Hello,

We sell filming accessories to people who record themselves at a desk: teachers, streamers, people on video calls. We would like you to design a face-tracking phone holder. It holds the phone and turns by itself to keep the speaker in frame. It has to work with any phone and any filming program, with nothing to install and no link to the phone. We plan 100,000 a year.

It must take phones 65 to 95 mm wide, 7 to 12 mm thick with their case, and up to 265 g, upright or on their side. The user should be able to tip the phone 30 degrees forward and back by hand. The holder should follow one person from 1 to 3 m away, round and round without an end stop, at up to 60 degrees a second. It should run 6 hours on a charge and charge by USB-C.

It stands on a desk, but must also go on any tripod with a 1/4-20 screw. Packed, it may be 110 mm across and 200 mm high, and weigh 250 g at most. A tap of 0.5 N on the middle of the screen must not tip it over.

People will handle it roughly. With the body held, it must survive a push of 20 N at the top of the part that grips the phone, and 1 N m from a hand that forces the tilt past its end. It is used indoors.

It will sell at about 40 euros, so it may cost us 15 euros at most, packed. We picture a black body with a few bright metallic accents.

Regards

# The design

**What the brief asks in numbers**

1. A person who walks past at 1 m/s, 1 m away, moves 57 degrees a second, so 60 degrees a second is a real need. The phone weighs 2.6 N. A 160 mm phone on its side has an inertia of 0.265 × 0.16² / 12 = 5.7e-4 kg m² about the vertical.
2. The hard loads come from hands: 20 N at the top of the clamp and 1 N m on the tilt. They size the arm and the bearings.

**An eye of its own, below the phone**

3. With no link to the phone, the holder needs its own camera and processor. A camera in the clamp would roll with the phone and need wires over two joints. I put it in the turning head, 79 mm above the desk, where the phone, held above the head, leaves its view free. It turns with the phone, so the face's place in the picture is the position error. No encoder is needed, which helps the 15 euros. The sensor stands upright, and the processor reads its picture turned a quarter. So the lens sees 43 degrees above level, or 0.93 m above itself from 1 m. With the sensor lying flat it would see 35 degrees, and a standing face at a desk, about 0.84 m above the lens, would come into view only from 1.2 m. Sideways, 35 degrees each way remain, which the fastest walk takes 0.6 s to cross.

**Endless turning without a slip ring**

4. With the motor and cell in a fixed foot, power and signals need a slip ring or a cable with an end stop. Instead, everything electric rides in the head. The motor stands shaft down, its shaft keyed to the fixed hub by an acetal coupler, so its case turns with the head.
5. The motor is a 24 mm geared stepper, 5 V, 1:64. Reaching 60 degrees a second in 0.15 s takes 5.7e-4 × 7 = 4 mN m, and friction perhaps 5 to 10. The motor gives 30 mN m slowly and about 20 at full speed. A servo with an encoder would cost more and add nothing here.
6. A single narrow bearing would let the phone rock by its own play. Two 6803 bearings sit 7.5 mm apart, centre to centre, and their inner rings are pressed together to take out the play. With the clamp leant back, the 20 N push acts about 159 mm above them: 3.2 N m / 7.5 mm = 430 N on each, against a static rating of about 0.9 kN.
7. Watching takes 0.14 A and panning 0.4 A. Panning a sixth of the time averages 0.18 A, so 1200 mAh last 6.5 h. An 800 mAh cell would stop after 4.4 h.

**One thread for desk and tripod**

8. A brass 1/4-20 nut is moulded into the hub. The 109 mm base screws into it and comes off for a tripod. Six feet stand on a 48 mm radius, glued to a steel ballast ring of 32 g that is let into the base from below. Without the ring, and with the feet on a 41 mm radius, a tap of 0.4 N on a long, heavy phone leant back would tip the holder. Two windows save plastic, and a hoop and ribs stiffen the two spokes between them.

**An arm behind, the phone over the axis**

9. The arm stands at the rear, so that a 9 mm phone's middle lies about 3 mm from the pan axis. Its U section is 20 mm wide and has about 230 mm⁴. The push, with the clamp leant back, gives 20 N × 74 mm = 1.5 N m and 30 MPa at the root; ABS bears about 40.
10. Tilt is held by friction, since a second motor would cost money and battery. Four disc springs press two nylon washers on the knuckle with 150 N: 2 × 150 × 3.6 mm × 0.28 = 0.3 N m. An upright phone held 50 mm off its middle and leant fully forward needs 2.6 N × 58 mm = 0.15 N m. The washers' shanks pass through the lugs, which carry none of the squeeze.
11. A moulded tooth stops the tilt at 37 degrees forward and 30 back. At 37 back, the middle of a long phone would lie 8 mm further behind, only 9 − 8 = 1 mm inside the line between two feet. At 1 N m it takes about 200 N on 6.4 mm², or 32 MPa.
12. Roll clicks every quarter turn on four ridges 0.25 mm high, under 46 N from three disc springs.

**Jaws that open 30 mm each from a 38 mm housing**

13. A screw clamp must be wound to each phone's width. Sprung jaws are pulled open and fit at once. Each jaw rides on two steel rods that pass beside the other jaw's, so each rod can use the housing's whole width.
14. Four springs grip with 7.1 N at 65 mm and 13.6 N at 95 mm. At a friction of 0.5, two lips hold 7.1 N against the phone's 2.6.
15. Fully open, a rod still bears over 14 mm, while the lip is pulled 21 mm in front of it. With grease (friction 0.1) the pull is 14 / (1 − 2 × 0.1 × 21 / 14) = 20 N. Acetal guides keep that friction low.

**Making**

- ABS, injection moulded: base, shells, hub, spacer, chassis, cap with arm, arm cover, lens surround, button, clamp housing and jaws. At 100,000 a year moulds pay, and ABS is cheap. Long walls have 1:100 draft. One jaw mould serves both sides.
- Silver ring and bezel: ABS, chrome plated. This gives the metallic look without metal parts.
- Acetal, moulded: coupler, rod carrier and the clamp's rear cover, which bears the detent.
- Knuckle in PC-ABS, friction washers in PA6, light pipe in clear PC, all moulded. Jaw pads in moulded EPDM.
- Guide rods and base screw: cold headed and knurled. Bearing retainer and ballast ring: stamped, from 1.21 mm and 1 mm steel. Jaw springs: coiled. Back pad (EPDM sheet), lens window and cell tape: die-cut.
- Bearing seats are drafted for the mould, so straight crush ribs do the gripping, 0.08 mm tight.
- Bought: stepper, bearings, cell with protection board, camera module, connectors, switch, tripod nut, circlip, shims, disc springs, feet and screws.

**Boards and leads**

- The main board stands behind the camera. A small board carries the button's switch and the indicator; another carries the USB-C socket and charger.
- The cell, motor, switch and charger plugs all differ, so none matches a wrong socket. The camera's 75 mm flat cable lies in an S, which lets the head lift 55 mm.

**Assembly and service**

1. Slide retainer, bearings, spacer, shim and circlip on the chassis's spindle. Press on the hub and screw down the retainer through the deck.
2. Fit coupler, motor, cell and main board; plug in the motor.
3. Fit camera, bezel, light pipe and charger to the head shell, then the cap with its button and switch board.
4. Lay on the silver ring. Hold the head beside the chassis, plug in the other four leads, and screw it on from below.
5. Slide up the lower shell and screw it to the hub.
6. Build the clamp: greased carrier, rods with springs, jaws, then rear cover with knuckle, and the pad. Press the friction washers into the arm's lugs, hang the clamp between them and tighten the hinge.
7. Glue the ballast ring under the base and the feet to the ring, and screw on the base.

To change the cell, take off base and lower shell, then the three head screws.

**Check against the brief**

The forward tilt of a phone on its side is still missed, and the model has no remedy for it yet.

- Any phone and program, nothing to install: met, since the holder finds the face with its own camera and has no link to the phone.
- Size: met, 109 mm across and 178.5 mm high.
- Mass: met by estimate, about 225 g, of which the ballast ring is 32 g. That leaves 250 − 225 = 25 g.
- Endless turning: met on the battery. While it charges, the cable turns with the head and limits it. The processor then counts steps and stays within half a turn each way, as a wound-up cable could pull the holder over.
- 60 degrees a second, and tracking a person, seated or standing, from 1 to 3 m: to be tested. At 1 m the picture reaches 0.93 m above the lens, and a standing face at a desk lies at about 0.84 m, so it is in view. The margin is thin, and a very tall person's face may be cut. To cure that, the camera's seat in the lens surround must be tipped up.
- 6 hours: 6.5 h by calculation at the duty above, a thin margin that shrinks as the cell ages: to be tested. Panning without a pause, it lasts 3 h.
- Phone width: met as drawn, upright and on its side. The horns open to 95.4 mm, only 0.4 mm more than the widest phone; whether the tolerances of rods, jaws and pads leave that gap has to be worked out. On its side, the lower jaw, fully open, ends 104.4 mm above the desk and clears the cap by 104.4 − 102.9 = 1.5 mm. On an arm 4 mm shorter it would meet the cap, and a phone over 92 mm wide would need the clamp leant back 7 degrees.
- Thickness: met as drawn up to 12 mm, which seats behind the horns: they stand 21 − 9 = 12 mm in front of the back pad's edges. Nothing is left for moulding errors, so the horns must move slightly forward. With jaws 3 mm shorter they would hold only 12 − 3 = 9 mm, and a square-edged 12 mm case would be held by friction alone. The long notch may hold a 7 mm phone about 1 mm off the back pad: to be tested.
- Tilt of 30 degrees: 37 forward and 30 back with a phone upright, but for the full forward tilt it may hang at most about 30 mm below the clamp's middle. On its side it tips only 8 to 14 degrees forward before the lower jaw meets the arm: missed. A clamp held further in front of the arm would ease it, but carry the phone away from the pan axis. It would also need a far taller arm, to clear the cap; both sizes have to be worked out together. Question to the buyer: are 8 degrees forward enough on its side?
- Tap of 0.5 N: untilted, 4.8 N × 41.5 / 185 mm = 1.1 N, met. With a long, heavy phone gripped 50 mm below its middle and leant fully back, the phone's middle lies 9 mm inside the line between two feet, and the holder's own 38 mm. A tap square on the screen passes that line at 180 mm, so tipping takes (2.6 N × 9 mm + 2.2 N × 38 mm) / 180 mm = 0.6 N: met by calculation. The margin is thin, so this pose is to be tested.
- 20 N and 1 N m: the arm's root, the bearings and the stop hold by calculation; the clamp, the lugs, the knuckle, the chassis's deck and posts, and the screwed joints of cap, head and hub are to be tested.
- USB-C and 1/4-20: met. A plug's grip comes within 0.4 mm of the socket's mouth, where 0.45 is allowed, and the nut has 6 mm of thread.
- 15 euros: not costed. Parts, moulds, assembly and packing must be added up before release. The stepper without encoder, the missing slip ring, hand tilt, ABS and the shared jaw serve it.
- Other trade-offs: the jaws are not linked, so a heavy phone on its side can sink about 3 mm. Without grease (friction 0.2) the pull rises to 14 / (1 − 2 × 0.2 × 21 / 14) = 35 N. The motor's gear lash remains, and the turning seam has a lip but no seal, which is enough indoors.

design.py (build123d, millimetres) builds the pieces and their assembly, and ends with product, the parts list, where each made piece names the folder of its shop programs. Its other words: bodies: what moves as one, the first standing still; joins: how the copies of a body hold; joints: a tree, each at 0 in the pose drawn; holds_by: the pair that keeps a setting, or hand, or load; stops: copies that meet at the end of a range; springs: their two ends; cables: drawn only; order: each copy with the way it comes from, and how far; show: about six seconds of the product at work; carries: the load of its use; yearly: how many are made in a year; spec: the ratings, loads, sizes and flows of such a product; drives: what moves each axis; tools: tool points with their payload. Part 1 of 2:

FILE: design.py
"""Face-tracking phone holder: a camera head that pans on a ring base and carries a spring clamp, tilted and rolled by hand."""

import math

from build123d import *

# Pieces on the pan axis keep their heights above the desk. The lens looks toward -y.

# ---- Moulding and screws ----
SLOPE = 0.01  # draft of long walls, 1:100
DRAFT = math.degrees(math.atan(SLOPE))
LEAD_IN = 0.3
PILOT, CLEAR, BOSS, HEAD_ROOM = 1.6, 2.3, 4.6, 4.4  # for 2 mm tapping screws
BIG_PILOT, BIG_BOSS = 2.1, 5.4  # for 2.6 mm tapping screws
SMALL_PILOT, SMALL_CLEAR = 1.35, 2  # for 1.7 mm tapping screws

# ---- Ring base ----
BASE_D, BASE_Z, RIM_Z, RING_R, RING_Z = 109, 0.7, 3, 46.4, 3.8
WINDOW_R, WINDOW_CORNER = 35.7, 2.5
SPOKE_W, SPOKE_FOOT_R, SPOKE_FOOT_Z, SPOKE_TOP_R, SPOKE_Z = 23.6, 33.6, 3.1, 25, 7
BASE_WALL, BASE_HUB_R = 2.4, 18.5
BASE_RIB_T, BASE_RIB_Y, BASE_RIB_X = 1.3, 7, (13, 29)  # a lattice keeps the spokes from twisting
FOOT_D, FOOT_H, FOOT_R, FOOT_ANGLES = 8, 1, 48, range(30, 360, 60)  # four stand beside the spokes and carry the weight
BALLAST = (76, 104.6, 1)  # bore, outside, thickness: 32 g of steel let into the base, with the feet glued to it
TRIPOD_D, TRIPOD_PITCH = 6.35, 1.27  # 1/4-20 UNC tripod thread, ISO 1222
STUD_PROUD, STUD_AF, STUD_HEAD, STUD_NECK_D, STUD_NECK = 4.5, 9, 2.5, 6.6, 1.4
NUT_D, NUT_H, NUT_THREAD, NUT_WAIST_D, NUT_WAISTS = 8.5, 7.5, 6, 7.5, ((1.5, 2.7), (4.2, 5.4))  # moulded into the hub

# ---- Body: one slim cone, parted by the silver ring ----
BODY_D, BODY_Z, BODY_EDGE = 50, 8.3, 1.2
BAND_Z, BAND_H, SEAM = 60.8, 1.8, 0.5
HEAD_Z = BAND_Z + BAND_H
FLOOR_T, SHELL_WALL, HEAD_WALL = 1.8, 1.5, 1.6
BAND_BORE_R, SKIRT_R, SKIRT_Z, TAB_T = 21.9, 23, 58.6, 1.2
RELIEF_ANGLES, RELIEF_W = (40, 140), 7  # room in the ring for the cell's corners as it swells

# ---- Pan joint ----
HUB_Z, HUB_T, HUB_R, HUB_STEM_D, HUB_FOOT_Z = 10.2, 1.6, 15, 12.8, 11.6
SHELL_SCREW_R, SHELL_SCREW_ANGLES, SHELL_BOSS_TOP = 18.8, (30, 150, 270), 19.5
RETAINER_SCREW_R, RETAINER_ANGLES = 16.6, (120, 300)
BEARING_BORE, BEARING_D, BEARING_W, BEARING_Z, BEARING_GRIP = 17, 26, 5, 15.5, 0.08  # two 6803
SPACER_H, SPACER_PLAY = 2.5, 0.2  # between the outer rings; the inner rings are pressed up to take out the play
UPPER_BEARING_Z = BEARING_Z + BEARING_W + SPACER_H
BEARING_TOP = UPPER_BEARING_Z + BEARING_W
RIB_W, RIB_COUNT, SEAT_PLAY = 0.5, 9, 0.04  # each ring is gripped by straight crush ribs on a seat with draft
INNER_LAND_D, OUTER_LAND_D = 19.6, 24  # shoulders that touch one ring each
RETAINER_T, RETAINER_D, RETAINER_EAR = 1.21, 30.5, 7
CLIP_T, CLIP_GROOVE_D, CLIP_GROOVE_W = 1, 16.2, 1.1  # DIN 471 17 x 1
SHIM_D, SHIM_T = 20, 0.5  # keeps the clip's lugs off the outer ring
SPINDLE_Z, SPINDLE_BORE = 12.2, 13.4
COUPLER_D, COUPLER_FLATS, COUPLER_Z, TANG_H = 8.3, 4.6, 17, 3.5
TANG_RIB_D, TANG_RIB_X, TANG_GRIP = 1.2, 2.5, 0.09  # four crush ribs hold the tang's flats without play
MOTOR_Z, CAN_D, CAN_H, CAN_OFFSET = 37, 24, 19, 6  # 24BYJ48 geared stepper, shaft down
EAR_PITCH, EAR_W, EAR_T, MOTOR_BOSS_D = 31, 6.4, 0.8, 9
SHAFT_D, SHAFT_L, SHAFT_FLATS, FLATS_L, WIRE_BOX_OUT = 5, 10, 3, 6, 14.5

# ---- Turning chassis ----
DECK_Z, DECK_T, DECK_R = 31.2, 2, 22
DECK_RIM_T, DECK_RIM_Z, DECK_RIB_T = 1.5, 22, 1.5  # a deep rim and ribs tie the posts to the spindle
POST_D, POSTS = 6.3, ((18.7, 1), (-18.7, 1), (0, 18.7))  # screw wells up to the head
SPINE_Y, SPINE_T, SPINE_W, SPINE_TOP = 6.15, 2.1, 29, 80.5
CELL_T, CELL_W, CELL_L, CELL_BOARD, CELL_Z = 6, 34, 52, 4.5, 33.3  # 603450
TAPE_T, TAPE_W, TAPE_L = 0.5, 24, 36

# ---- Head, cap and arm ----
TOP_Z, TOP_TILT, CAP_LAND = 99.2, 9.5, 0.6
CREST_R, CREST_H, CHAMFER_ANGLE = 19.3, 1.9, 21
CAP_T, CAP_RIB_T, CAP_RIB_PITCH, CAP_RIB_Z = 1.7, 1, 5.2, 97.4  # five ribs carry the arm's moment
LEDGE_Z, LEDGE_T, LEDGE_W, GUSSET_T, GUSSET_H = 89.5, 1.5, 6.8, 1.2, 6  # tabs that the cap is screwed to
CAP_FRONT, CAP_REAR = ((16.8, -9.7), (-16.8, -9.7)), ((12.5, 14.8), (-12.5, 14.8))
BUTTON_D, BUTTON_Y, BUTTON_DOME = 9.8, -13.2, 0.35
COLLAR_Z, COLLAR_PLAY, BUTTON_FLANGE, BUTTON_KEY, BUTTON_TRAVEL = 94.2, 0.2, 11.6, 1.2, 0.25
BUTTON_PLAY = 0.3  # over its flange, so that the cap never holds the switch down
ARM_W, ARM_Y, ARM_ROOT_Z, ARM_FLARE, ARM_FILLET = 20.2, 16, 107.6, 5, 1.5
CHANNEL_W, CHANNEL_Y, CHANNEL_Z = 13.6, 17.7, (104.5, 138.7)  # hollow in the arm's back
ARM_SCREW_Z, ARM_SCREW_Y, COVER_T = (111, 133), 22.1, 1.2
USB_W, USB_H, USB_L, USB_MOUTH_Y = 8.94, 3.16, 6.8, 23.5  # USB Type-C receptacle
USB_OPENING = (9.2, 3.5)
USB_FLAT, USB_FLAT_H = 0.4, 7.4  # the plug's 6.5 high grip must come within 0.45 of the mouth

# ---- Camera window ----
LENS_Z, BEZEL_Y, BEZEL_W, BEZEL_H, BEZEL_CORNER, BEZEL_WALL = 79.3, -25.5, 15.4, 22.2, 4, 1.2
STEP_Y, STEP_H, WELL_Y, MOUNT_D, MOUNT_Y = -23, 15.2, -20.4, 8.9, -22.8
WINDOW_D, WINDOW_T, WINDOW_Y, APERTURE = 4.4, 0.5, -21.7, 3.2
SURROUND_BACK, EAR_BACK, BEZEL_PEG_D = -19.3, -21.3, 1.1
WING_T, WING_X, WING_Y, WING_REACH = 1.4, 9.4, -16.4, 2.7  # the surround is screwed into the head from below by two wings
CAMERA_W, CAMERA_L, BARREL_D, BARREL_L = 8.5, 4.5, 6.8, 1.4
PINHOLE_D, PINHOLE_Z = 1.1, 92.7
PIPE_D, PIPE_L = 2, 2.2

# ---- Boards, in their own coordinates ----
BOARD_T, BOARD_HOLE = 1, 2.2
MAIN_SIZE, MAIN_Y, MAIN_Z, MAIN_HOLES = (30, 32), 2.5, 73, ((9.7, 4.5), (-9.7, 4.5))
CELL_SOCKET_AT, CHARGE_SOCKET_AT, SWITCH_SOCKET_AT, SOCKET_MOUTH = (0, 13.1), (-9.5, 12.6), (9.2, 12.6), 2.6
MOTOR_SOCKET_AT, FLEX_SOCKET_AT = (11.8, -8), (-1.2, -10.6)
SH_PITCH, SH_H, SH_L, SH_DEPTH, SH_GRIP = 1, 2.9, 4.25, 3, 1.8  # JST SH plugs and sockets
BLADE_PITCH, BLADE_W, BLADE_H, BLADE_L, BLADE_DEPTH, BLADE_GRIP = 1.25, 5.5, 3.4, 4.2, 3, 1  # Molex PicoBlade: the cell's plug fits no other socket
FLEX_W, FLEX_T, FLEX_MOUTH, FLEX_DEPTH, FLEX_GRIP = 12.5, 0.3, 3.75, 2.75, 2.5  # 24 ways at 0.5
PLUG_GRIP = 0.04
SWITCH_BOARD_Z, SWITCH_H, SWITCH_HOLES = 90.7, 1.5, ((9.6, -12), (-9.6, -12))
SWITCH_OUTLINE = ((-12.6, -5.6), (-12.6, -15), (-6.5, -19.8), (6.5, -19.8), (12.6, -15), (12.6, -5.6))
SOCKET_OUTLINE = ((-15.4, 7.3), (15.4, 7.3), (15.4, 15.6), (12.6, 18), (7, 21), (5.4, 21), (5.4, 22.3),
                  (-5.4, 22.3), (-5.4, 21), (-7, 21), (-12.6, 18), (-15.4, 15.6))
PAD_PITCH, SWITCH_PAD_X, SWITCH_PAD_Y, CHARGE_PAD_X, CHARGE_PAD_Y, WIRE_D = 2, 8.5, -7.1, -7.5, 8.8, 0.8  # soldered lead ends
LOOP_Y, LOOP_Z, LOOP_R = 6.8, 72, 2.8  # slack in the leads
FLEX_LOOP_Z, FLEX_LOOP_R = (61, 82), (2.5, 3.5)  # the camera's 75 mm cable lies in an S, and lets the head lift 55

# ---- Tilt and roll ----
TILT_Y, TILT_Z, TILT_RANGE, LUG_R, KNUCKLE_W = 21.8, 146, (-30, 37), 5.5, 6.4  # the tilt runs from back to forward
HINGE_HOLE, HINGE_L, FORK_PLAY = 3.2, 20, 0.15
FRICTION_D, FRICTION_T, SHANK_AF, SHANK_L, SHANK_GRIP = 10.6, 1, 5.6, 2.4, 0.04  # keyed in the lugs, which carry none of the squeeze
WASHER_D, WASHER_T = 7, 0.5  # ISO 7089 M3
HINGE_SPRING, HINGE_SPRINGS, HINGE_SPRING_FITTED = (8, 3.2, 0.4, 0.6), 4, 0.48  # outside, bore, thickness, free height: 150 N, 0.3 N m
STOP_R, STOP_HALF_ANGLE, SADDLE = 4.1, 22, 5.8  # tooth between the lugs
DISC_D, DISC_T, AXLE_D, ROLL_SEAT, ROLL_SHIM_D, ROLL_SHIM_T = 18, 2, 5.1, 1.6, 11, 0.3
DETENT_R, DETENT_ANGLE, DETENT_H = (5.4, 8.7), 13, 0.25  # four rounded ridges
ROLL_SPRING, ROLL_SPRINGS, ROLL_SPRING_FITTED = (10, 5.2, 0.25, 0.55), 3, 0.41  # 46 N as fitted, 57 N on a ridge

# ---- Clamp: origin in the middle of its back ----
CLAMP_Y, CLAMP_Z, HOUSING_W, CLAMP_H, HOUSING_T, FACE_R = 10.5, 159.9, 37.8, 37.2, 8.3, 130
HOUSING_WALL, HOUSING_FLOOR, HOUSING_GUSSET, LID_T = 1.7, -6.3, 1.8, 1.1
LID_SCREWS, LID_SEAT, LID_BOSS = [(x, z) for x in (14, -14) for z in (3.5, -3.5)], -1.7, -2.7
BACK_PAD, BACK_PAD_T, BACK_PAD_R, HOUSING_BLEND = (35.4, 35.2), 0.8, 170, 0.3
PANEL_T = 0.4  # the front is raised under the middle of the pad
JAW_W, JAW_L, JAW_WALL, JAW_BLOCK = 6.8, 24.1, 1.7, 6.8
JAW_NOTCH = ((1.2, -8.4), (3.8, -13.8), (0.3, -20.5))
PAD_VEE, PAD_PROUD, HORN, HORN_Y = ((1.2, -9), (3, -13.6), (0.4, -20)), 0.6, 1, -21  # phones up to 12 thick seat behind the horns
GROOVE_RADII, GROOVE = (1, 2.45, 3.9), 0.4
ROD_Y, ROD_Z, JAW_HOLE_D = -3.3, (13.6, -8.7), 2  # the other jaw is this one upside down, so the rods pass
ROD_D, ROD_L, ROD_STOP_D, ROD_KNURL = 2.4, 47.8, 3.2, 4  # the tip is knurled into the jaw; its crests, 0.3 apart, rise to 2.55 across
ROD_HEAD_D, ROD_HEAD_T, ROD_SEAT_D, ROD_RAMP = 4.2, 0.9, 3.9, 0.3  # a ramp leads the head into its trough
JAW_TRAVEL, TROUGH_D, RAIL_Z = 29.8, 4.4, 6  # the horns open to 95.4, for phones up to 95 wide
CARRIER_END, BUSH_D, BUSH_L, FUNNEL_D, FUNNEL_L = 1, 4.3, 1.5, 5.4, 1.5
BUSH_PLAY = 0.3  # the rod's knurl goes through, and a jaw's two rods run freely side by side
SPRING_WIRE, SPRING_D, SPRING_COILS, SPRING_FREE, SPRING_FITTED = 0.4, 4.2, 22, 44.5, 40.9  # 1.6 N shut, grip 7.1 N at 65 wide, 13.6 N at 95

# ---- Worked out ----
STAND = (Align.CENTER, Align.CENTER, Align.MIN)
TOP = Plane(Location((0, 0, TOP_Z), (TOP_TILT, 0, 0)))
TOP_SECTION = Plane(TOP.origin, x_dir=TOP.y_dir, z_dir=(1, 0, 0))
CAP_SEAM = TOP.offset(-CAP_LAND)
BUTTON_Z = TOP_Z + CREST_H + BUTTON_Y * math.tan(math.radians(TOP_TILT))
STUD_Z = BODY_Z - BASE_WALL
CLIP_TOP = BEARING_Z - SHIM_T
COUPLER_CORE_D = COUPLER_FLATS - 2.2
DECK_TOP = DECK_Z + DECK_T
USB_Z = LEDGE_Z + BOARD_T + USB_H / 2
SWITCH_Z = SWITCH_BOARD_Z + BOARD_T
BEZEL_PEG_Z = (BEZEL_H - BEZEL_WALL) / 2
STEP_CORES = [(math.copysign(abs(x) + 0.3, x), SPINE_Y - 1) for x, _ in MAIN_HOLES]
WING_SCREWS = [(s * WING_X, WING_Y) for s in (1, -1)]
SHANK_X = KNUCKLE_W / 2 + FRICTION_T + SHANK_L  # where the hinge's nut and washer bear
HINGE_HEAD_X = SHANK_X + WASHER_T + HINGE_SPRINGS * HINGE_SPRING_FITTED
AXLE_L = ROLL_SEAT + ROLL_SHIM_T + ROLL_SPRINGS * ROLL_SPRING_FITTED
CARRIER_X, CARRIER_Z = HOUSING_W / 2 - 0.05, CLAMP_H / 2 - HOUSING_WALL - 0.1
END_X = CARRIER_X - CARRIER_END  # the springs' seat
ROD_X = END_X - SPRING_FITTED  # under the rods' heads, jaw shut
ROD_STOP_L = SPRING_FITTED - JAW_TRAVEL
FACE_Y = -HOUSING_T + FACE_R - math.sqrt(FACE_R**2 - (HOUSING_W / 2) ** 2)  # middle of the hollow front
ROLL_FACE, ROLL_Z = CLAMP_Y - TILT_Y, CLAMP_Z - TILT_Z  # from the tilt axis
MOTOR_EARS = [(s * EAR_PITCH / 2, -CAN_OFFSET) for s in (1, -1)]
BASE_UNDERSIDE = [(BASE_D / 2, BASE_Z), (SPOKE_FOOT_R - 1.2, BASE_Z), (SPOKE_TOP_R - 0.6, SPOKE_Z - BASE_WALL),
                  (BASE_HUB_R - 3, SPOKE_Z - BASE_WALL), (BASE_HUB_R - 3.5, STUD_Z), (0, STUD_Z)]


def polar(r, degrees):
    return r * math.cos(math.radians(degrees)), r * math.sin(math.radians(degrees))


SHELL_SCREWS = [polar(SHELL_SCREW_R, a) for a in SHELL_SCREW_ANGLES]
RETAINER_SCREWS = [polar(RETAINER_SCREW_R, a) for a in RETAINER_ANGLES]


def skin(z):
    """Outer radius of the body at height z."""
    return BODY_D / 2 - (z - BODY_Z) * SLOPE


def top_z(y):
    """Height of the head's sloping rim at y."""
    return TOP_Z + y * math.tan(math.radians(TOP_TILT))


def across(y):
    """The plane at y, with x and z as sketch axes; it faces the front."""
    return Plane.XZ.offset(-y)


def polygon(points, plane=Plane.XZ):
    with BuildSketch(plane) as sketch:
        Polygon(*points, align=None)
    return sketch.sketch


def rectangle(plane, w, h, at=(0, 0), r=0):
    with BuildSketch(plane) as sketch:
        with Locations(at):
            RectangleRounded(w, h, r) if r else Rectangle(w, h)
    return sketch.sketch


def hexagon(plane, flats):
    with BuildSketch(plane) as sketch:
        RegularPolygon(flats / 2, 6, major_radius=False)
    return sketch.sketch


def flatted(plane, d, flats):
    """A circle with two flats, across y."""
    with BuildSketch(plane) as sketch:
        Circle(d / 2)
        Rectangle(2 * d, flats, mode=Mode.INTERSECT)
    return sketch.sketch


def oval(y, inset=0.0, height=BEZEL_H):
    """The bezel's outline: straight sides and arched ends."""
    with BuildSketch(across(y)) as sketch:
        Circle(height / 2 - inset)
        Rectangle(BEZEL_W - 2 * inset, 2 * height, mode=Mode.INTERSECT)
        fillet(sketch.vertices().filter_by(lambda v: abs(v.Y) > 1), BEZEL_CORNER - inset)
    return sketch.sketch


def dee(y, r, back=0.0):
    """A jaw's outline of corner radius r, open toward the housing."""
    with BuildSketch(across(y)) as sketch:
        SlotCenterToCenter(CLAMP_H - 2 * JAW_W, 2 * r, rotation=90)
        split(bisect_by=Plane.YZ, keep=Keep.TOP)
        if back:
            Rectangle(back, CLAMP_H - 2 * JAW_W + 2 * r, align=(Align.MAX, Align.CENTER))
    return sketch.sketch


def peg(root, tip, d, mode=Mode.ADD):
    """A boss or a core pin with draft: d across at its tip, wider at its root."""
    way = Vector(tip) - Vector(root)
    with Locations(Plane(root, z_dir=way)):
        Cone(d / 2 + way.length * SLOPE, d / 2, way.length, align=STAND, mode=mode)


def pilot_hole(mouth, end, d=PILOT):
    """A cored hole for a tapping screw: d at its mouth, with draft and a lead-in."""
    peg(mouth, end, d - 2 * SLOPE * (Vector(end) - Vector(mouth)).length, Mode.SUBTRACT)
    with Locations(Plane(mouth, z_dir=Vector(end) - Vector(mouth))):
        Cone(d / 2 + LEAD_IN, d / 2 - LEAD_IN, 2 * LEAD_IN, align=STAND, mode=Mode.SUBTRACT)


def drill(mouth, end, d, lead=0.0):
    """A straight hole, with a lead-in at its mouth if asked."""
    way = Vector(end) - Vector(mouth)
    with Locations(Plane(mouth, z_dir=way)):
        Cylinder(d / 2, way.length, align=STAND, mode=Mode.SUBTRACT)
        if lead:
            Cone(d / 2 + lead, d / 2 - lead, 2 * lead, align=STAND, mode=Mode.SUBTRACT)


def chamfered_pin(d, length, lead=LEAD_IN, mode=Mode.ADD):
    """A round rib, peg or pin with a lead-in at its tip."""
    Cylinder(d / 2, length - lead, align=STAND, mode=mode)
    with Locations((0, 0, length - lead)):
        Cone(d / 2, d / 2 - lead, lead, align=STAND, mode=mode)


def crush_ribs(r, back, root, tip):
    """Ribs along the pan axis, between radius r and their wall: straight crests, flanks with draft, and a lead-in at the tip."""
    lead, foot = math.copysign(0.8, tip - root), RIB_W / 2 + abs(tip - root) * SLOPE
    with BuildPart(mode=Mode.PRIVATE) as one:
        extrude(polygon([(r, root), (r, tip - lead), (back, tip), (back, root)]), RIB_W, both=True)
        extrude(polygon([(-foot, root), (foot, root), (RIB_W / 2, tip), (-RIB_W / 2, tip)], Plane.YZ), BEARING_D, both=True, mode=Mode.INTERSECT)
    with PolarLocations(0, RIB_COUNT, 15):
        add(one.part)


def cone_section(z0, z1, wall=0.0, zero=0.0):
    """Half section of the body's cone, less a wall, with heights counted from zero."""
    return polygon([(0, z0 - zero), (skin(z0) - wall, z0 - zero), (skin(z1) - wall, z1 - zero), (0, z1 - zero)])


def head_bore_section():
    """The head's inside: it narrows from both ends to the ledge, where the two cores meet."""
    waist, reach = skin(LEDGE_Z) - HEAD_WALL, 20
    foot = skin(HEAD_Z) - HEAD_WALL
    rebate = [(foot + 0.2, HEAD_Z), (foot + 0.18, HEAD_Z + 1.2), (foot - 0.02, HEAD_Z + 2)]  # for the silver ring's spigot
    return polygon([(0, HEAD_Z), *rebate, (waist, LEDGE_Z), (waist + reach * SLOPE, LEDGE_Z + reach), (0, LEDGE_Z + reach)])


# ---------------------------------------------------------------- base and lower body


def rib(start, end, z, thickness, height):
    """An upright wall between two points, from z up; a negative height hangs it down. It is that thick at its free edge."""
    start, end = Vector(*start, z + height), Vector(*end, z + height)
    edge = Plane((start + end) / 2, x_dir=end - start, z_dir=(0, 0, -height))
    extrude(rectangle(edge, (end - start).length, thickness), abs(height), taper=-DRAFT)


def make_base():
    rim = BASE_D / 2
    top = [(0, BODY_Z), (BASE_HUB_R - 1.2, BODY_Z), (BASE_HUB_R - 0.7, SPOKE_Z), (SPOKE_TOP_R, SPOKE_Z), (SPOKE_FOOT_R, SPOKE_FOOT_Z),
           (RING_R, RING_Z), (rim - 0.3, RIM_Z), (rim - 0.02, RIM_Z - 0.3)]
    near, far = BASE_RIB_X
    hoop, half = math.hypot(near, BASE_RIB_Y), BASE_RIB_T / 2
    with BuildPart() as base:
        revolve(polygon([(hoop - half, BASE_Z), (hoop + half, BASE_Z), (hoop + half + 0.13, BODY_Z), (hoop - half - 0.13, BODY_Z)]), Axis.Z)
        for x, y in [(sx, sy * BASE_RIB_Y) for sx in (1, -1) for sy in (1, -1)]:  # out to the hoop, then along and across each spoke
            for start, end in (((0, 0), (x * near, y)), ((x * near, y), (x * SPOKE_FOOT_R, y)), ((x * near, y), (x * far, -y))):
                rib(start, end, BODY_Z, BASE_RIB_T, BASE_Z - BODY_Z)
        revolve(polygon(top + [(rim, BASE_Z), (0, BASE_Z)]), Axis.Z, mode=Mode.INTERSECT)
        revolve(polygon(top + BASE_UNDERSIDE), Axis.Z)
        with BuildSketch() as windows:
            Circle(WINDOW_R)
            Rectangle(BASE_D, SPOKE_W, mode=Mode.SUBTRACT)
            Circle(BASE_HUB_R, mode=Mode.SUBTRACT)
            fillet(windows.vertices(), WINDOW_CORNER)
        extrude(amount=BODY_Z, mode=Mode.SUBTRACT)
        peg((0, 0, STUD_Z), (0, 0, BASE_Z), STUD_AF + 4.2)
        with BuildSketch(Plane.XY.offset(STUD_Z)):  # keeps the base screw from turning
            RegularPolygon(STUD_AF / 2 + 0.1, 6, major_radius=False)
        extrude(amount=-STUD_Z, taper=-1, mode=Mode.SUBTRACT)
        drill((0, 0, STUD_Z), (0, 0, BODY_Z), STUD_NECK_D - 0.08, 0.15)
        bore, outside, thickness = BALLAST
        near, far, seat = bore / 2 - 0.1, outside / 2 + 0.1, FOOT_H + thickness
        revolve(polygon([(near, 0), (far, 0), (far, seat), (near, seat)]), Axis.Z, mode=Mode.SUBTRACT)
    return base.part


def make_ballast_ring():
    return ring(*BALLAST)


def make_base_screw():
    length = BASE_WALL + STUD_PROUD
    with BuildPart() as screw:
        with BuildSketch():
            RegularPolygon(STUD_AF / 2, 6, major_radius=False)
        extrude(amount=-STUD_HEAD)
        Cylinder(STUD_NECK_D / 2, STUD_NECK, align=STAND)  # knurled
        Cylinder(TRIPOD_D / 2, length, align=STAND)
        chamfer(screw.edges().sort_by(Axis.Z)[-1], 0.5)
    return screw.part


def make_lower_shell():
    top, floor, rebate_z = BAND_Z - SEAM, BODY_Z + FLOOR_T, SKIRT_Z - SEAM
    bore = skin(top) - SHELL_WALL
    inside = [(SKIRT_R + 0.4, top), (SKIRT_R + 0.36, rebate_z), (bore, rebate_z), (bore - (rebate_z - floor) * SLOPE, floor)]
    with BuildPart() as shell:
        with BuildSketch(Plane.XZ) as wall:
            Polygon((0, BODY_Z), (skin(BODY_Z), BODY_Z), (skin(top), top), *inside, (0, floor), align=None)
            fillet(wall.vertices().filter_by(lambda v: v.X > HUB_R and v.Y < floor + 0.1), BODY_EDGE)
        revolve(axis=Axis.Z)
        drill((0, 0, floor), (0, 0, BODY_Z), HUB_STEM_D + 0.2, LEAD_IN)
        for x, y in SHELL_SCREWS:  # sunk screws; the hub stands on their pockets
            peg((x, y, floor), (x, y, HUB_FOOT_Z), HEAD_ROOM + 2.4)
            peg((x, y, BODY_Z), (x, y, floor + 0.1), HEAD_ROOM, Mode.SUBTRACT)
            drill((x, y, floor), (x, y, HUB_FOOT_Z), CLEAR)
        peg((*RETAINER_SCREWS[0], floor), (*RETAINER_SCREWS[0], HUB_FOOT_Z + 1.4), 2.1)  # clocks the hub
    return shell.part


def nut_profile():
    """Radius and height of the tripod nut's outside: two waists key it into the hub."""
    r, waist = NUT_D / 2, NUT_WAIST_D / 2
    return [(0, 0), (r, 0), *[p for low, high in NUT_WAISTS for p in ((r, low), (waist, low), (waist, high), (r, high))], (r, NUT_H - 0.8), (r - 0.8, NUT_H), (0, NUT_H)]


def make_hub():
    plate, seat, stem = HUB_Z + HUB_T, BEARING_D / 2 + SEAT_PLAY, HUB_STEM_D / 2
    socket = Plane.XY.offset(COUPLER_Z)
    with BuildPart() as hub:
        revolve(polygon([(0, BODY_Z), (stem - 0.4, BODY_Z), (stem - 0.02, BODY_Z + 0.4), (stem, HUB_Z), (HUB_R - 0.02, HUB_Z), (HUB_R, HUB_FOOT_Z),
                         (HUB_R - 0.35, BEARING_TOP), (seat + LEAD_IN + 0.2, BEARING_TOP),
                         (seat + (BEARING_TOP - BEARING_Z) * SLOPE, BEARING_TOP - LEAD_IN), (seat, BEARING_Z), (OUTER_LAND_D / 2 + 0.3, BEARING_Z),
                         (OUTER_LAND_D / 2 + 0.15, plate), (stem, plate), (stem - 0.1, COUPLER_Z), (0, COUPLER_Z)]), Axis.Z)
        crush_ribs((BEARING_D - BEARING_GRIP) / 2, seat + 0.35, BEARING_Z, BEARING_TOP - LEAD_IN)
        for angle, (x, y) in zip(SHELL_SCREW_ANGLES, SHELL_SCREWS):
            peg((x, y, HUB_FOOT_Z), (x, y, SHELL_BOSS_TOP), BOSS)
            rib(polar(HUB_R - 0.8, angle), (x, y), HUB_FOOT_Z, 1.6, SHELL_BOSS_TOP - HUB_FOOT_Z)
            pilot_hole((x, y, HUB_FOOT_Z), (x, y, SHELL_BOSS_TOP))
        for x, y in RETAINER_SCREWS:
            peg((x, y, HUB_FOOT_Z), (x, y, BEARING_TOP), BOSS)
            peg((x, y, HUB_Z), (x, y, UPPER_BEARING_Z - 1), 2.1, Mode.SUBTRACT)
            pilot_hole((x, y, BEARING_TOP), (x, y, UPPER_BEARING_Z - 1))
        revolve(polygon([(r, BODY_Z + z) for r, z in nut_profile()]), Axis.Z, mode=Mode.SUBTRACT)
        # the coupler's socket
        extrude(flatted(socket, COUPLER_D + 3.6, COUPLER_FLATS + 3.6), TANG_H, taper=DRAFT)
        extrude(flatted(socket, COUPLER_D + 0.4, COUPLER_FLATS + 0.2), TANG_H, taper=-DRAFT, mode=Mode.SUBTRACT)
        loft([flatted(socket.offset(TANG_H - 0.6), COUPLER_D, COUPLER_FLATS), flatted(socket.offset(TANG_H), COUPLER_D + 1.2, COUPLER_FLATS + 1.2)], mode=Mode.SUBTRACT)
        with Locations(socket):
            with GridLocations(2 * TANG_RIB_X, COUPLER_FLATS - TANG_GRIP + TANG_RIB_D, 2, 2):
                chamfered_pin(TANG_RIB_D, TANG_H - 0.5)
    return hub.part


def make_bearing_spacer():
    with BuildPart() as spacer:
        peg((0, 0, 0), (0, 0, SPACER_H), BEARING_D - SPACER_PLAY - 0.06)
        chamfer(spacer.edges().sort_by(Axis.Z)[-1], 0.2)
        peg((0, 0, 0), (0, 0, SPACER_H), OUTER_LAND_D - 0.6, Mode.SUBTRACT)
    return spacer.part


def retainer_outline():
    """An oval flange: corners of a rhombus, each with its radius."""
    ring_r, ear_r = RETAINER_D / 2, RETAINER_EAR / 2
    slant = math.asin((ring_r - ear_r) / RETAINER_SCREW_R)
    x, y = ring_r / math.sin(slant), ring_r / math.cos(slant)
    return [(x, 0, ear_r), (0, y, ring_r), (-x, 0, ear_r), (0, -y, ring_r)]


def make_retainer():
    with BuildPart() as retainer:
        with BuildSketch() as blank:
            Polygon(*[corner[:2] for corner in retainer_outline()], align=None)
            fillet(blank.vertices().filter_by(lambda v: abs(v.Y) > 1), RETAINER_D / 2)
            fillet(blank.vertices().filter_by(lambda v: abs(v.Y) < 1), RETAINER_EAR / 2)
            Circle(OUTER_LAND_D / 2, mode=Mode.SUBTRACT)
            with PolarLocations(RETAINER_SCREW_R, 2):
                Circle(CLEAR / 2, mode=Mode.SUBTRACT)
        extrude(amount=RETAINER_T)
    return retainer.part


def make_coupler():
    shoulder, shaft_end = TANG_H + 0.5, MOTOR_Z - SHAFT_L - COUPLER_Z
    top = shaft_end + FLATS_L - 0.5  # clear of the shaft's shoulder, so that the bearing takes the weight
    with BuildPart() as coupler:
        extrude(flatted(Plane.XY, COUPLER_D, COUPLER_FLATS), shoulder)
        chamfer(coupler.edges().group_by(Axis.Z)[0], LEAD_IN)
        peg((0, 0, shoulder), (0, 0, top), COUPLER_D - 2 * (top - shoulder) * SLOPE)
        peg((0, 0, 0), (0, 0, shaft_end - 2), COUPLER_CORE_D, Mode.SUBTRACT)
        extrude(flatted(Plane.XY.offset(top), SHAFT_D - 0.04, SHAFT_FLATS - 0.04), -FLATS_L, mode=Mode.SUBTRACT)
        chamfer(coupler.faces().sort_by(Axis.Z)[-1].inner_wires()[0].edges(), LEAD_IN)
    return coupler.part


# ---------------------------------------------------------------- turning head


def make_chassis():
    seat, groove_z, bore = BEARING_BORE / 2 - SEAT_PLAY, CLIP_TOP - CLIP_GROOVE_W, SPINDLE_BORE / 2
    tip, pilot, collar_top = seat - (BEARING_TOP - CLIP_TOP) * SLOPE, MOTOR_BOSS_D / 2 + 0.1, MOTOR_Z - 0.3
    with BuildPart() as chassis:
        peg((0, 0, DECK_Z), (0, 0, DECK_TOP + 1), 2 * DECK_R)
        split(bisect_by=Plane((0, 0, DECK_TOP), z_dir=(0, -SLOPE, 1)), keep=Keep.BOTTOM)  # draft for the front slides
        drill((0, 0, DECK_Z), (0, 0, MOTOR_Z), SPINDLE_BORE + 1)
        revolve(polygon([(DECK_R - DECK_RIM_T, DECK_Z), (DECK_R - DECK_RIM_T + 0.1, DECK_RIM_Z), (DECK_R - 0.1, DECK_RIM_Z), (DECK_R, DECK_Z)]), Axis.Z)
        revolve(polygon([(bore, SPINDLE_Z), (tip - LEAD_IN, SPINDLE_Z), (tip - 0.03, SPINDLE_Z + 0.25), (tip, groove_z), (CLIP_GROOVE_D / 2, groove_z),
                         (CLIP_GROOVE_D / 2, CLIP_TOP), (tip, CLIP_TOP), (seat, BEARING_TOP), (INNER_LAND_D / 2, BEARING_TOP),
                         (INNER_LAND_D / 2 + 0.1, DECK_Z), (bore + 1.4, DECK_Z), (bore + 1.3, collar_top), (pilot + LEAD_IN, collar_top),
                         (pilot, collar_top - LEAD_IN), (pilot, collar_top - 1.4), (bore - 0.4, collar_top - 1.4)]), Axis.Z)
        crush_ribs((BEARING_BORE + BEARING_GRIP) / 2, seat - 0.3, BEARING_TOP, BEARING_Z)
        spine_y = SPINE_Y + SPINE_T / 2
        extrude(rectangle(Plane.XY.offset(DECK_Z), SPINE_W, SPINE_T, (0, spine_y)), SPINE_TOP - DECK_Z, taper=DRAFT)
        peg((0, 0, DECK_Z), (0, 0, collar_top - 1.4), SPINDLE_BORE - 0.8, Mode.SUBTRACT)
        for x, y in POSTS[:2]:  # webs from the spine to the side posts
            start, end = Vector(math.copysign(SPINE_W / 2 - 1.2, x), spine_y - 0.2, DECK_Z), Vector(x, y, DECK_Z)
            web = Plane((start + end) / 2, x_dir=end - start, z_dir=(0, 0, 1))
            extrude(rectangle(web, (end - start).length, 1.6), SKIRT_Z - 2 - DECK_Z, taper=DRAFT)
        for post, ear in zip(POSTS, MOTOR_EARS):  # ribs under the motor, from the spindle's collar by its bosses to the side posts
            root = Vector(ear).normalized() * (bore + 0.4)
            for start, end in (((root.X, root.Y), ear), (ear, post)):
                rib(start, end, DECK_Z + 0.5, DECK_RIB_T, collar_top - DECK_Z - 0.5)
        for x, y in POSTS:
            peg((x, y, DECK_Z), (x, y, SKIRT_Z), POST_D)
            peg((x, y, DECK_RIM_Z), (x, y, SKIRT_Z - LEDGE_T), HEAD_ROOM - 0.2, Mode.SUBTRACT)
            drill((x, y, DECK_Z), (x, y, SKIRT_Z), CLEAR)
        for x, y in MOTOR_EARS:
            peg((x, y, DECK_Z), (x, y, MOTOR_Z), BIG_BOSS)
            pilot_hole((x, y, MOTOR_Z), (x, y, DECK_Z), BIG_PILOT)
        for (x, v), core in zip(MAIN_HOLES, STEP_CORES):  # under each boss a hollow step, so that its slide passes over the ribs
            extrude(rectangle(Plane.XY.offset(MOTOR_Z), BOSS + 0.6, spine_y - MAIN_Y, (x, (spine_y + MAIN_Y) / 2)), DECK_Z + 0.5 - MOTOR_Z, taper=-DRAFT)
            peg((*core, DECK_Z), (*core, MOTOR_Z - 1.2), 2.2, Mode.SUBTRACT)
            peg((x, spine_y, MAIN_Z + v), (x, MAIN_Y, MAIN_Z + v), BOSS)
            pilot_hole((x, MAIN_Y, MAIN_Z + v), (x, MAIN_Y + 4.5, MAIN_Z + v))
        for x, y in RETAINER_SCREWS:  # the driver's way to the retainer
            drill((x, y, DECK_Z), (x, y, MOTOR_Z), HEAD_ROOM + 0.4)
    return chassis.part


def make_silver_ring():
    spigot = skin(HEAD_Z) - HEAD_WALL - 0.05
    with BuildPart() as ring:
        revolve(polygon([(BAND_BORE_R, SKIRT_Z), (SKIRT_R - 0.05, SKIRT_Z), (SKIRT_R, BAND_Z), (skin(BAND_Z), BAND_Z), (skin(HEAD_Z), HEAD_Z),
                         (spigot, HEAD_Z), (spigot - 0.03, HEAD_Z + 1), (BAND_BORE_R - 0.05, HEAD_Z + 1), (BAND_BORE_R - 0.1, SKIRT_Z + TAB_T)]), Axis.Z)
        for x, y in POSTS:
            at = Plane((x, y, SKIRT_Z), x_dir=(x, y, 0), z_dir=(0, 0, 1))
            with BuildSketch(at):
                Circle(2.9)
                Rectangle(3.6, 5.8, align=(Align.MIN, Align.CENTER))
                Circle(CLEAR / 2, mode=Mode.SUBTRACT)
            extrude(amount=TAB_T)
            extrude(rectangle(at.offset(HEAD_Z - SKIRT_Z), 10, 2), 2, mode=Mode.SUBTRACT)  # notch for the head's rib
        for angle in RELIEF_ANGLES:
            at = Plane((*polar(SKIRT_R - 1.4, angle), SKIRT_Z), x_dir=(*polar(1, angle), 0), z_dir=(0, 0, 1))
            extrude(rectangle(at, 3, RELIEF_W), 6, taper=-DRAFT, mode=Mode.SUBTRACT)
    return ring.part


def head_bosses():
    """Place and lower end of the bosses for the chassis's posts and for the lens surround's wings."""
    return [(at, SKIRT_Z + TAB_T) for at in POSTS] + [(at, LENS_Z + WING_T / 2) for at in WING_SCREWS]


def make_head_shell():
    with BuildPart() as shell:
        revolve(cone_section(HEAD_Z, TOP_Z + 8), Axis.Z)
        revolve(head_bore_section(), Axis.Z, mode=Mode.SUBTRACT)
        split(bisect_by=CAP_SEAM, keep=Keep.BOTTOM)
        for (x, y), foot in head_bosses():  # long bosses, each tied to the wall by a rib
            peg((x, y, LEDGE_Z), (x, y, foot), BOSS)
            extrude(rectangle(Plane((x, y, LEDGE_Z), x_dir=(x, y, 0), z_dir=(0, 0, -1)), 4.9, 1.6, (2.45, 0)), LEDGE_Z - max(foot, HEAD_Z), taper=DRAFT)
            peg((x, y, LEDGE_Z), (x, y, foot + 7), 2.6, Mode.SUBTRACT)
            pilot_hole((x, y, foot), (x, y, foot + 7))
        for x, y in CAP_FRONT + CAP_REAR:
            tab = Plane((x, y, LEDGE_Z), x_dir=(x, y, 0), z_dir=(0, 0, -1))
            extrude(rectangle(tab, 6, LEDGE_W + 0.2, (0.6, 0), 0.5), LEDGE_T, taper=2)
            drill(tab.origin, tab.offset(LEDGE_T).origin, CLEAR)
            for v in (LEDGE_W - GUSSET_T) / 2, (GUSSET_T - LEDGE_W) / 2:  # a gusset on each side of the screw's head
                loft([rectangle(tab.offset(LEDGE_T), 4.4, GUSSET_T, (0.9, v)), rectangle(tab.offset(LEDGE_T + GUSSET_H), 0.3, GUSSET_T - 0.2, (3.4, v))])
        front = Pos(0, 0, LENS_Z) * oval(-HUB_R, BEZEL_WALL)
        extrude(front, BODY_D / 2, mode=Mode.SUBTRACT)
        for s in (1, -1):  # notches for the bezel's pegs
            extrude(rectangle(across(-HUB_R), BEZEL_PEG_D + 0.2, 2.4, (0, LENS_Z + s * (BEZEL_PEG_Z - 0.6)), 0.6), BODY_D / 2, mode=Mode.SUBTRACT)
        drill((0, -BODY_D / 2, PINHOLE_Z), (0, -HUB_R, PINHOLE_Z), PINHOLE_D + 0.12)
        with BuildSketch(across(BAND_BORE_R)):  # charging socket's opening
            with Locations((0, USB_Z)):
                SlotOverall(*USB_OPENING)
        extrude(amount=-4, mode=Mode.SUBTRACT)
        extrude(rectangle(across(USB_MOUTH_Y + USB_FLAT), 2 * USB_W, USB_FLAT_H, (0, USB_Z)), -1, mode=Mode.SUBTRACT)
        extrude(rectangle(Plane.XY.offset(LEDGE_Z), 11.2, 2, (0, SOCKET_OUTLINE[6][1] - 0.85)), 20, taper=-DRAFT, mode=Mode.SUBTRACT)  # room for its board
    return shell.part


def arm_front_sketch():
    """The arm from the front: it narrows upward and flares at its root."""
    half, top = ARM_W / 2, TILT_Z + 2 * LUG_R
    with BuildSketch(across(0)) as sketch:
        with BuildLine():
            side = Line((half - (top - ARM_ROOT_Z) * SLOPE, top), (half, ARM_ROOT_Z))
            flare = JernArc(side @ 1, side % 1, ARM_FLARE, 78)
            Polyline(flare @ 1, ((flare @ 1).X + 3, TOP_Z), (0, TOP_Z), (0, top), side @ 0)
        make_face()
        mirror(about=Plane.YZ)
    return sketch.sketch


def arm_side_sketch():
    """The arm from the side, up to the tilt axis, with the fillet at its foot."""
    foot_z = ARM_ROOT_Z - 2.6
    with BuildSketch(Plane.YZ) as sketch:
        with BuildLine():
            front = Line((TILT_Y - LUG_R + 0.08, TILT_Z), (ARM_Y, foot_z))
            foot = JernArc(front @ 1, front % 1, ARM_FILLET, -78)
            Polyline(foot @ 1, (ARM_Y - 3, TOP_Z + 3.4), (BODY_D / 2, TOP_Z + 3), (BODY_D / 2, TILT_Z), front @ 0)
        make_face()
    return sketch.sketch


def arm_blank():
    with BuildPart() as arm:
        extrude(arm_side_sketch(), BODY_D / 2, both=True)
        revolve(cone_section(LEDGE_Z, TILT_Z + 1), Axis.Z, mode=Mode.INTERSECT)
        with Locations(Location((0, TILT_Y, TILT_Z), (0, 90, 0))):
            Cylinder(LUG_R, BODY_D)
        extrude(arm_front_sketch(), BODY_D, both=True, mode=Mode.INTERSECT)
        split(bisect_by=TOP.offset(-0.2), keep=Keep.TOP)
    return arm.part


def cap_bosses():
    """What hangs under the cap: the button's collar, the ribs, and the bosses for the head shell and the switch board."""
    feet = [(p, LEDGE_Z) for p in CAP_FRONT] + [(p, LEDGE_Z + BOARD_T) for p in CAP_REAR] + [(p, SWITCH_Z) for p in SWITCH_HOLES]
    with BuildPart() as bosses:
        peg((0, BUTTON_Y, TOP_Z), (0, BUTTON_Y, COLLAR_Z + BUTTON_PLAY), BUTTON_D + 2.6)
        for x in [k * CAP_RIB_PITCH for k in range(-2, 3)]:
            front, rear = BUTTON_Y + BUTTON_D / 2 + 1, math.sqrt((CREST_R + 2.3) ** 2 - x**2)
            extrude(rectangle(Plane.XY.offset(CAP_RIB_Z), CAP_RIB_T, rear - front, (x, (front + rear) / 2)), 8, taper=-DRAFT)
        for (x, y), z in feet:
            peg((x, y, top_z(y) + 2), (x, y, z), BOSS)
            pilot_hole((x, y, z), (x, y, top_z(y) - 0.7))
        split(bisect_by=TOP.offset(CREST_H - CAP_T + 0.3), keep=Keep.BOTTOM)
    return bosses.part


def cap_lip():
    r = skin(LEDGE_Z) - HEAD_WALL - 0.03
    with BuildPart() as lip:
        peg((0, 0, TOP_Z + 5), (0, 0, TOP_Z - 7), 2 * r - 0.2)
        peg((0, 0, TOP_Z - 7), (0, 0, TOP_Z + 5), 2 * r - 2.4, Mode.SUBTRACT)
        split(bisect_by=CAP_SEAM, keep=Keep.BOTTOM)
        split(bisect_by=CAP_SEAM.offset(-1.1), keep=Keep.TOP)
    return lip.part


def cap_hollow_section():
    """What is cored out under the cap's flat top."""
    return polygon([(0, CREST_H - CAP_T), (CREST_R - 1, CREST_H - CAP_T), (CREST_R + 1, -CAP_LAND), (0, -CAP_LAND)], TOP_SECTION)


def lug_gap():
    """From the front: the room between the lugs, for the knuckle and its washers."""
    gap = KNUCKLE_W / 2 + FRICTION_T + FORK_PLAY
    return polygon([(s * (gap + h * SLOPE), TILT_Z + h) for s, h in ((-1, -SADDLE), (1, -SADDLE), (1, 4 * SADDLE), (-1, 4 * SADDLE))])


def make_cap():
    arm, lip, bosses = arm_blank(), cap_lip(), cap_bosses()
    out, flank = BODY_D / 2, math.tan(math.radians(STOP_HALF_ANGLE))
    with BuildPart() as cap:
        edge = CREST_H - (out - CREST_R) * math.tan(math.radians(CHAMFER_ANGLE))
        revolve(polygon([(0, CREST_H), (CREST_R, CREST_H), (out, edge), (out, -CAP_LAND), (0, -CAP_LAND)], TOP_SECTION), Axis(TOP.origin, TOP.z_dir))
        revolve(cone_section(LEDGE_Z, TILT_Z + 1), Axis.Z, mode=Mode.INTERSECT)
        add([arm, lip])
        revolve(cap_hollow_section(), Axis(TOP.origin, TOP.z_dir), mode=Mode.SUBTRACT)
        add(bosses)
        peg((0, BUTTON_Y, COLLAR_Z), (0, BUTTON_Y, BUTTON_Z + 2), BUTTON_D - 0.1 + COLLAR_PLAY, Mode.SUBTRACT)
        extrude(rectangle(Plane.XY.offset(COLLAR_Z), BUTTON_KEY + 0.3, BUTTON_D / 2 + 3, (0, BUTTON_Y + BUTTON_D / 4 + 1.5)), 1.4 + BUTTON_PLAY, mode=Mode.SUBTRACT)
        # the arm's back is cored out and closed by a cover
        low, high = CHANNEL_Z
        extrude(rectangle(across(out), CHANNEL_W, high - low, (0, (low + high) / 2), 2), out - CHANNEL_Y, taper=DRAFT, mode=Mode.SUBTRACT)
        extrude(rectangle(across(CHANNEL_Y), 1.1, ARM_SCREW_Z[1] - ARM_SCREW_Z[0], (0, sum(ARM_SCREW_Z) / 2)), -2.5, taper=DRAFT)
        for z in ARM_SCREW_Z:
            peg((0, CHANNEL_Y, z), (0, ARM_SCREW_Y - 0.9, z), BOSS)
            pilot_hole((0, ARM_SCREW_Y - 0.9, z), (0, ARM_SCREW_Y - 5, z), SMALL_PILOT)
        # two lugs, with the tilt stop's tooth between them
        extrude(lug_gap(), BODY_D, both=True, mode=Mode.SUBTRACT)
        tooth = [(TILT_Y + s * r * flank, TILT_Z - r) for s, r in ((-1, SADDLE), (1, SADDLE), (1, STOP_R), (-1, STOP_R))]
        extrude(polygon(tooth, Plane.YZ), KNUCKLE_W / 2 - 0.25, both=True)
        hinge, floor = Plane.YZ.shift_origin((0, TILT_Y, TILT_Z)), SHANK_X - FORK_PLAY
        extrude(hexagon(hinge, SHANK_AF - SHANK_GRIP), ARM_W, both=True, mode=Mode.SUBTRACT)
        peg((ARM_W / 2, TILT_Y, TILT_Z), (floor, TILT_Y, TILT_Z), HINGE_SPRING[0] + 0.3, Mode.SUBTRACT)
        extrude(hexagon(hinge.offset(-floor), 5.65), floor - ARM_W / 2, taper=-DRAFT, mode=Mode.SUBTRACT)  # holds the lock nut
    return cap.part


def make_arm_cover():
    low, high = CHANNEL_Z
    with BuildPart() as cover:
        extrude(rectangle(across(BODY_D / 2), CHANNEL_W - 0.3, high - low - 0.3, (0, (low + high) / 2), 1.85), BODY_D / 2 - CHANNEL_Y)
        revolve(cone_section(low - 1, high + 1), Axis.Z, mode=Mode.INTERSECT)
        revolve(cone_section(low - 1, high + 1, COVER_T), Axis.Z, mode=Mode.SUBTRACT)
        for z in ARM_SCREW_Z:
            peg((0, ARM_SCREW_Y + 1, z), (0, ARM_SCREW_Y - 0.9, z), HEAD_ROOM + 1.8)
            peg((0, BODY_D / 2, z), (0, ARM_SCREW_Y, z), HEAD_ROOM - 0.2, Mode.SUBTRACT)
            drill((0, BODY_D / 2, z), (0, CHANNEL_Y, z), SMALL_CLEAR)
    return cover.part


def make_button():
    """Its crown slopes with the cap, and a key keeps it so."""
    r, top, stem = BUTTON_D / 2, BUTTON_Z - COLLAR_Z, SWITCH_Z + SWITCH_H - COLLAR_Z
    crown = Location((0, 0, top), (TOP_TILT, 0, 0))
    crown_r = r**2 / (2 * BUTTON_DOME)
    with BuildPart() as button:
        peg((0, 0, 0), (0, 0, top + 2), BUTTON_D - 0.1)
        with Locations(crown * Location((0, 0, BUTTON_DOME + 0.1 - crown_r), (0, 90, 0))):
            Sphere(crown_r, mode=Mode.INTERSECT)
        peg((0, 0, 0), (0, 0, -1), BUTTON_FLANGE)
        extrude(rectangle(Plane.XY, BUTTON_KEY, 2, (0, BUTTON_FLANGE / 2 - 1.1)), 1.2)
        peg((0, 0, -1), (0, 0, top - 1.5), BUTTON_D - 2.4, Mode.SUBTRACT)
        peg((0, 0, top - 1.5), (0, 0, stem), 2)
    return button.part


def make_bezel():
    """About the lens axis. Two pegs locate it in the surround's ears."""
    with BuildPart() as bezel:
        extrude(oval(BEZEL_Y), -4)
        extrude(oval(BEZEL_Y, BEZEL_WALL), -4, mode=Mode.SUBTRACT)
        fillet(bezel.faces().sort_by(Axis.Y)[0].outer_wire().edges(), 0.4)
        revolve(cone_section(HEAD_Z, TOP_Z, zero=LENS_Z), Axis.Z, mode=Mode.SUBTRACT)
        with Locations(*[Location((0, BEZEL_Y + 0.6, s * BEZEL_PEG_Z), (-90, 0, 0)) for s in (1, -1)]):
            chamfered_pin(BEZEL_PEG_D, EAR_BACK - BEZEL_Y - 0.6)
    return bezel.part

def surround_wings():
    """Their slots are open to the rear, the way the core leaves."""
    tip, rear, root = WING_X + WING_REACH, WING_Y + WING_REACH, CAMERA_W / 2 + 0.5
    with BuildPart() as wings:
        with BuildSketch():
            Polygon((root, EAR_BACK + 0.2), (BEZEL_W / 2 - BEZEL_WALL - 0.2, EAR_BACK + 0.2), (tip, WING_Y - 2), (tip - 0.1, rear), (root + 0.8, rear),
                    (root, SURROUND_BACK + 2), align=None)
            with Locations((WING_X, rear)):
                SlotCenterToCenter(2 * WING_REACH, CLEAR, rotation=90, mode=Mode.SUBTRACT)
            mirror(about=Plane.YZ)
        extrude(amount=WING_T, both=True)
        extrude(rectangle(across(rear), BODY_D, WING_T - 2 * WING_REACH * SLOPE), rear - EAR_BACK, taper=-DRAFT, mode=Mode.INTERSECT)
    return wings.part


def make_surround():
    """About the lens axis: the black well behind the bezel, which carries the camera."""
    wings, nose, edge = surround_wings(), BEZEL_Y + 0.3, BEZEL_WALL + 0.1
    lining = edge + 1.1
    with BuildPart() as surround:
        extrude(rectangle(across(EAR_BACK), 6, 2 * BEZEL_PEG_Z + 3.2, r=1), 2)
        revolve(cone_section(HEAD_Z, TOP_Z, HEAD_WALL, LENS_Z), Axis.Z, mode=Mode.INTERSECT)
        extrude(oval(EAR_BACK, edge), EAR_BACK - nose, taper=DRAFT)
        extrude(oval(EAR_BACK, edge), EAR_BACK - SURROUND_BACK)
        extrude(oval(nose, lining), nose - STEP_Y, taper=DRAFT, mode=Mode.SUBTRACT)
        extrude(oval(STEP_Y, lining + 0.05, STEP_H + 2 * lining), STEP_Y - WELL_Y, taper=DRAFT, mode=Mode.SUBTRACT)
        revolve(polygon([(0, WELL_Y), (MOUNT_D / 2, WELL_Y), (MOUNT_D / 2 - 0.05, MOUNT_Y), (MOUNT_D / 2 - 0.6, MOUNT_Y),
                         (WINDOW_D / 2 + 0.05, WINDOW_Y - WINDOW_T), (WINDOW_D / 2 + 0.05, WINDOW_Y), (0, WINDOW_Y)], Plane.XY), Axis.Y)
        extrude(rectangle(across(SURROUND_BACK), CAMERA_W + 2.4, CAMERA_W + 2.4, r=0.4), -2.5, taper=DRAFT)
        add(wings)
        extrude(rectangle(across(SURROUND_BACK), CAMERA_W + 0.1, CAMERA_W + 0.1), -2.5, taper=-DRAFT, mode=Mode.SUBTRACT)
        drill((0, SURROUND_BACK, 0), (0, SURROUND_BACK - BARREL_L, 0), BARREL_D + 0.1)
        drill((0, SURROUND_BACK, 0), (0, BEZEL_Y, 0), APERTURE)
        for s in (1, -1):
            drill((0, EAR_BACK, s * BEZEL_PEG_Z), (0, BEZEL_Y, s * BEZEL_PEG_Z), BEZEL_PEG_D + 0.1)
            extrude(rectangle(across(EAR_BACK), BEZEL_PEG_D + 1, 2, (0, s * (BEZEL_PEG_Z - 0.2))), -3, mode=Mode.SUBTRACT)  # room for the peg's tip
    return surround.part


def make_window():
    with BuildPart() as window:
        Cylinder(WINDOW_D / 2, WINDOW_T, align=STAND)
    return window.part


def make_light_pipe():
    with BuildPart() as pipe:
        revolve(polygon([(0, -PIPE_L), (PIPE_D / 2 - 0.05, -PIPE_L), (PIPE_D / 2, 0), (PINHOLE_D / 2, 0), (PINHOLE_D / 2, 1.1), (PINHOLE_D / 2 - 0.1, 1.3), (0, 1.3)]), Axis.Z)
    return pipe.part


def board(sketch, holes):
    with BuildPart() as bare:
        extrude(sketch, BOARD_T, dir=(0, 0, 1))
        for x, y in holes:
            drill((x, y, 0), (x, y, BOARD_T), BOARD_HOLE)
    return bare.part


def make_main_board():
    return board(rectangle(Plane.XY, *MAIN_SIZE), MAIN_HOLES)


def make_switch_board():
    return board(polygon(SWITCH_OUTLINE, Plane.XY), SWITCH_HOLES)


def make_socket_board():
    return board(polygon(SOCKET_OUTLINE, Plane.XY), CAP_REAR)


# ---------------------------------------------------------------- knuckle and clamp


def detent_section(r):
    """A ridge's wave at radius r. Its width grows with r, so that its flanks bear all along."""
    w, h = r * math.tan(math.radians(DETENT_ANGLE)), DETENT_H
    with BuildSketch(Plane.YZ.offset(r)) as sketch:
        with BuildLine():
            ThreePointArc((-w / 2, h / 2), (0, h), (w / 2, h / 2))
            for s in (1, -1):
                TangentArc((s * w, 0), (s * w / 2, h / 2), tangent=(-s, 0))
            Polyline((w, 0), (w, -h), (-w, -h), (-w, 0))
        make_face()
    return sketch.sketch


def detents(face, room=0.0, mode=Mode.ADD):
    """Four ridges on that face, or their grooves: the clamp clicks every quarter turn, and lifts against its disc springs."""
    with BuildPart(mode=Mode.PRIVATE) as ridge:
        loft([detent_section(r) for r in (DETENT_R[0] - room, DETENT_R[1] + room)], ruled=True)
    with Locations(face):
        with PolarLocations(0, 4, 45):
            add(ridge.part, mode=mode)


def make_friction_washer():
    """Its face lies on z = 0. A flat lets it pass over the tilt stop's tooth, and its hexagon keeps it from turning."""
    with BuildPart() as washer:
        peg((0, 0, FRICTION_T), (0, 0, 0), FRICTION_D)
        chamfer(washer.edges().sort_by(Axis.Z)[0], LEAD_IN)
        split(bisect_by=Plane.XZ.offset(STOP_R - 0.2), keep=Keep.BOTTOM)
        extrude(hexagon(Plane.XY.offset(FRICTION_T), SHANK_AF), SHANK_L)
        chamfer(washer.edges().group_by(Axis.Z)[-1], 0.2)
        drill((0, 0, 0), (0, 0, FRICTION_T + SHANK_L), HINGE_HOLE - 0.1)
    return washer.part


def make_knuckle():
    """About the tilt axis. The notch in its barrel ends the tilt on the arm's tooth."""
    half, back = KNUCKLE_W / 2, ROLL_FACE + 7.4
    backward, forward = [abs(end) + STOP_HALF_ANGLE for end in TILT_RANGE]
    front = ROLL_FACE + DISC_T / 2
    with BuildPart() as knuckle:
        with BuildSketch(Plane.YZ) as side:
            Circle(LUG_R)
            Polygon(polar(LUG_R, 20), (back, ROLL_Z + half), (front, ROLL_Z + half), (front, ROLL_Z - DISC_D / 2 + 1.5), polar(LUG_R, 205), align=None)
            fillet(side.vertices().filter_by(lambda v: v.Y > ROLL_Z and v.X > front + 1), 2.5)
        extrude(amount=half, both=True, taper=1)
        with BuildSketch(Plane.YZ):
            Polygon((0, 0), polar(2 * LUG_R, 270 - forward), polar(2 * LUG_R, 270 + backward), align=None)
            Circle(STOP_R - 0.2, mode=Mode.SUBTRACT)
        extrude(amount=half, both=True, taper=-DRAFT, mode=Mode.SUBTRACT)
        for s in (1, -1):  # pockets keep the neck's walls even
            with BuildSketch(Plane.YZ.offset(s * half)) as pocket:
                Polygon((-4.8, 0.5), (2.4, 3.4), (-2.1, ROLL_Z - 2.9), (front + 1.3, ROLL_Z - 2.9), (front + 1.3, 7), align=None)
                Circle(LUG_R, mode=Mode.SUBTRACT)
                fillet(pocket.vertices(), 0.6)
            extrude(amount=-s * (half - 1), taper=1, mode=Mode.SUBTRACT)
            peg((s * half, 0, 0), (0, 0, 0), HINGE_HOLE - 0.1, Mode.SUBTRACT)
        axle = ROLL_FACE - AXLE_L
        disc = [(0, axle), (AXLE_D / 2 - 0.2, axle), (AXLE_D / 2, axle + 0.2), (AXLE_D / 2, ROLL_FACE), (DISC_D / 2, ROLL_FACE),
                (DISC_D / 2, ROLL_FACE + DISC_T - 0.3), (0, ROLL_FACE + DISC_T + 0.1)]
        revolve(polygon(disc, Plane.XY.offset(ROLL_Z)), Axis((0, 0, ROLL_Z), (0, 1, 0)))
        detents(Location((0, ROLL_FACE, ROLL_Z), (90, 0, 0)))
        pilot_hole((0, axle, ROLL_Z), (0, axle + 8.2, ROLL_Z), BIG_PILOT)
    return knuckle.part


def rod_lanes():
    """Height of each guide rod, and the side of the jaw that it belongs to."""
    return [(side * z, side) for side in (1, -1) for z in ROD_Z]


def lane(x, z, d):
    """A slot with a round floor for a rod or its spring, open to the back."""
    with BuildSketch(Plane.YZ.offset(x)) as sketch:
        with Locations((ROD_Y, z)):
            Circle(d / 2)
        Polygon((ROD_Y, z - d / 2), (0, z - d / 2 - 0.06), (0, z + d / 2 + 0.06), (ROD_Y, z + d / 2), align=None)
    return sketch.sketch


def hollow_plate(r, thickness):
    """The back pad's outline, bent to radius r at its back, which touches y = 0."""
    with BuildPart(mode=Mode.PRIVATE) as plate:
        with Locations((0, -r, 0)):
            Cylinder(r, BACK_PAD[1])
            Cylinder(r - thickness, BACK_PAD[1], mode=Mode.SUBTRACT)
        extrude(rectangle(across(0), *BACK_PAD, r=0.8), 4, mode=Mode.INTERSECT)
    return plate.part
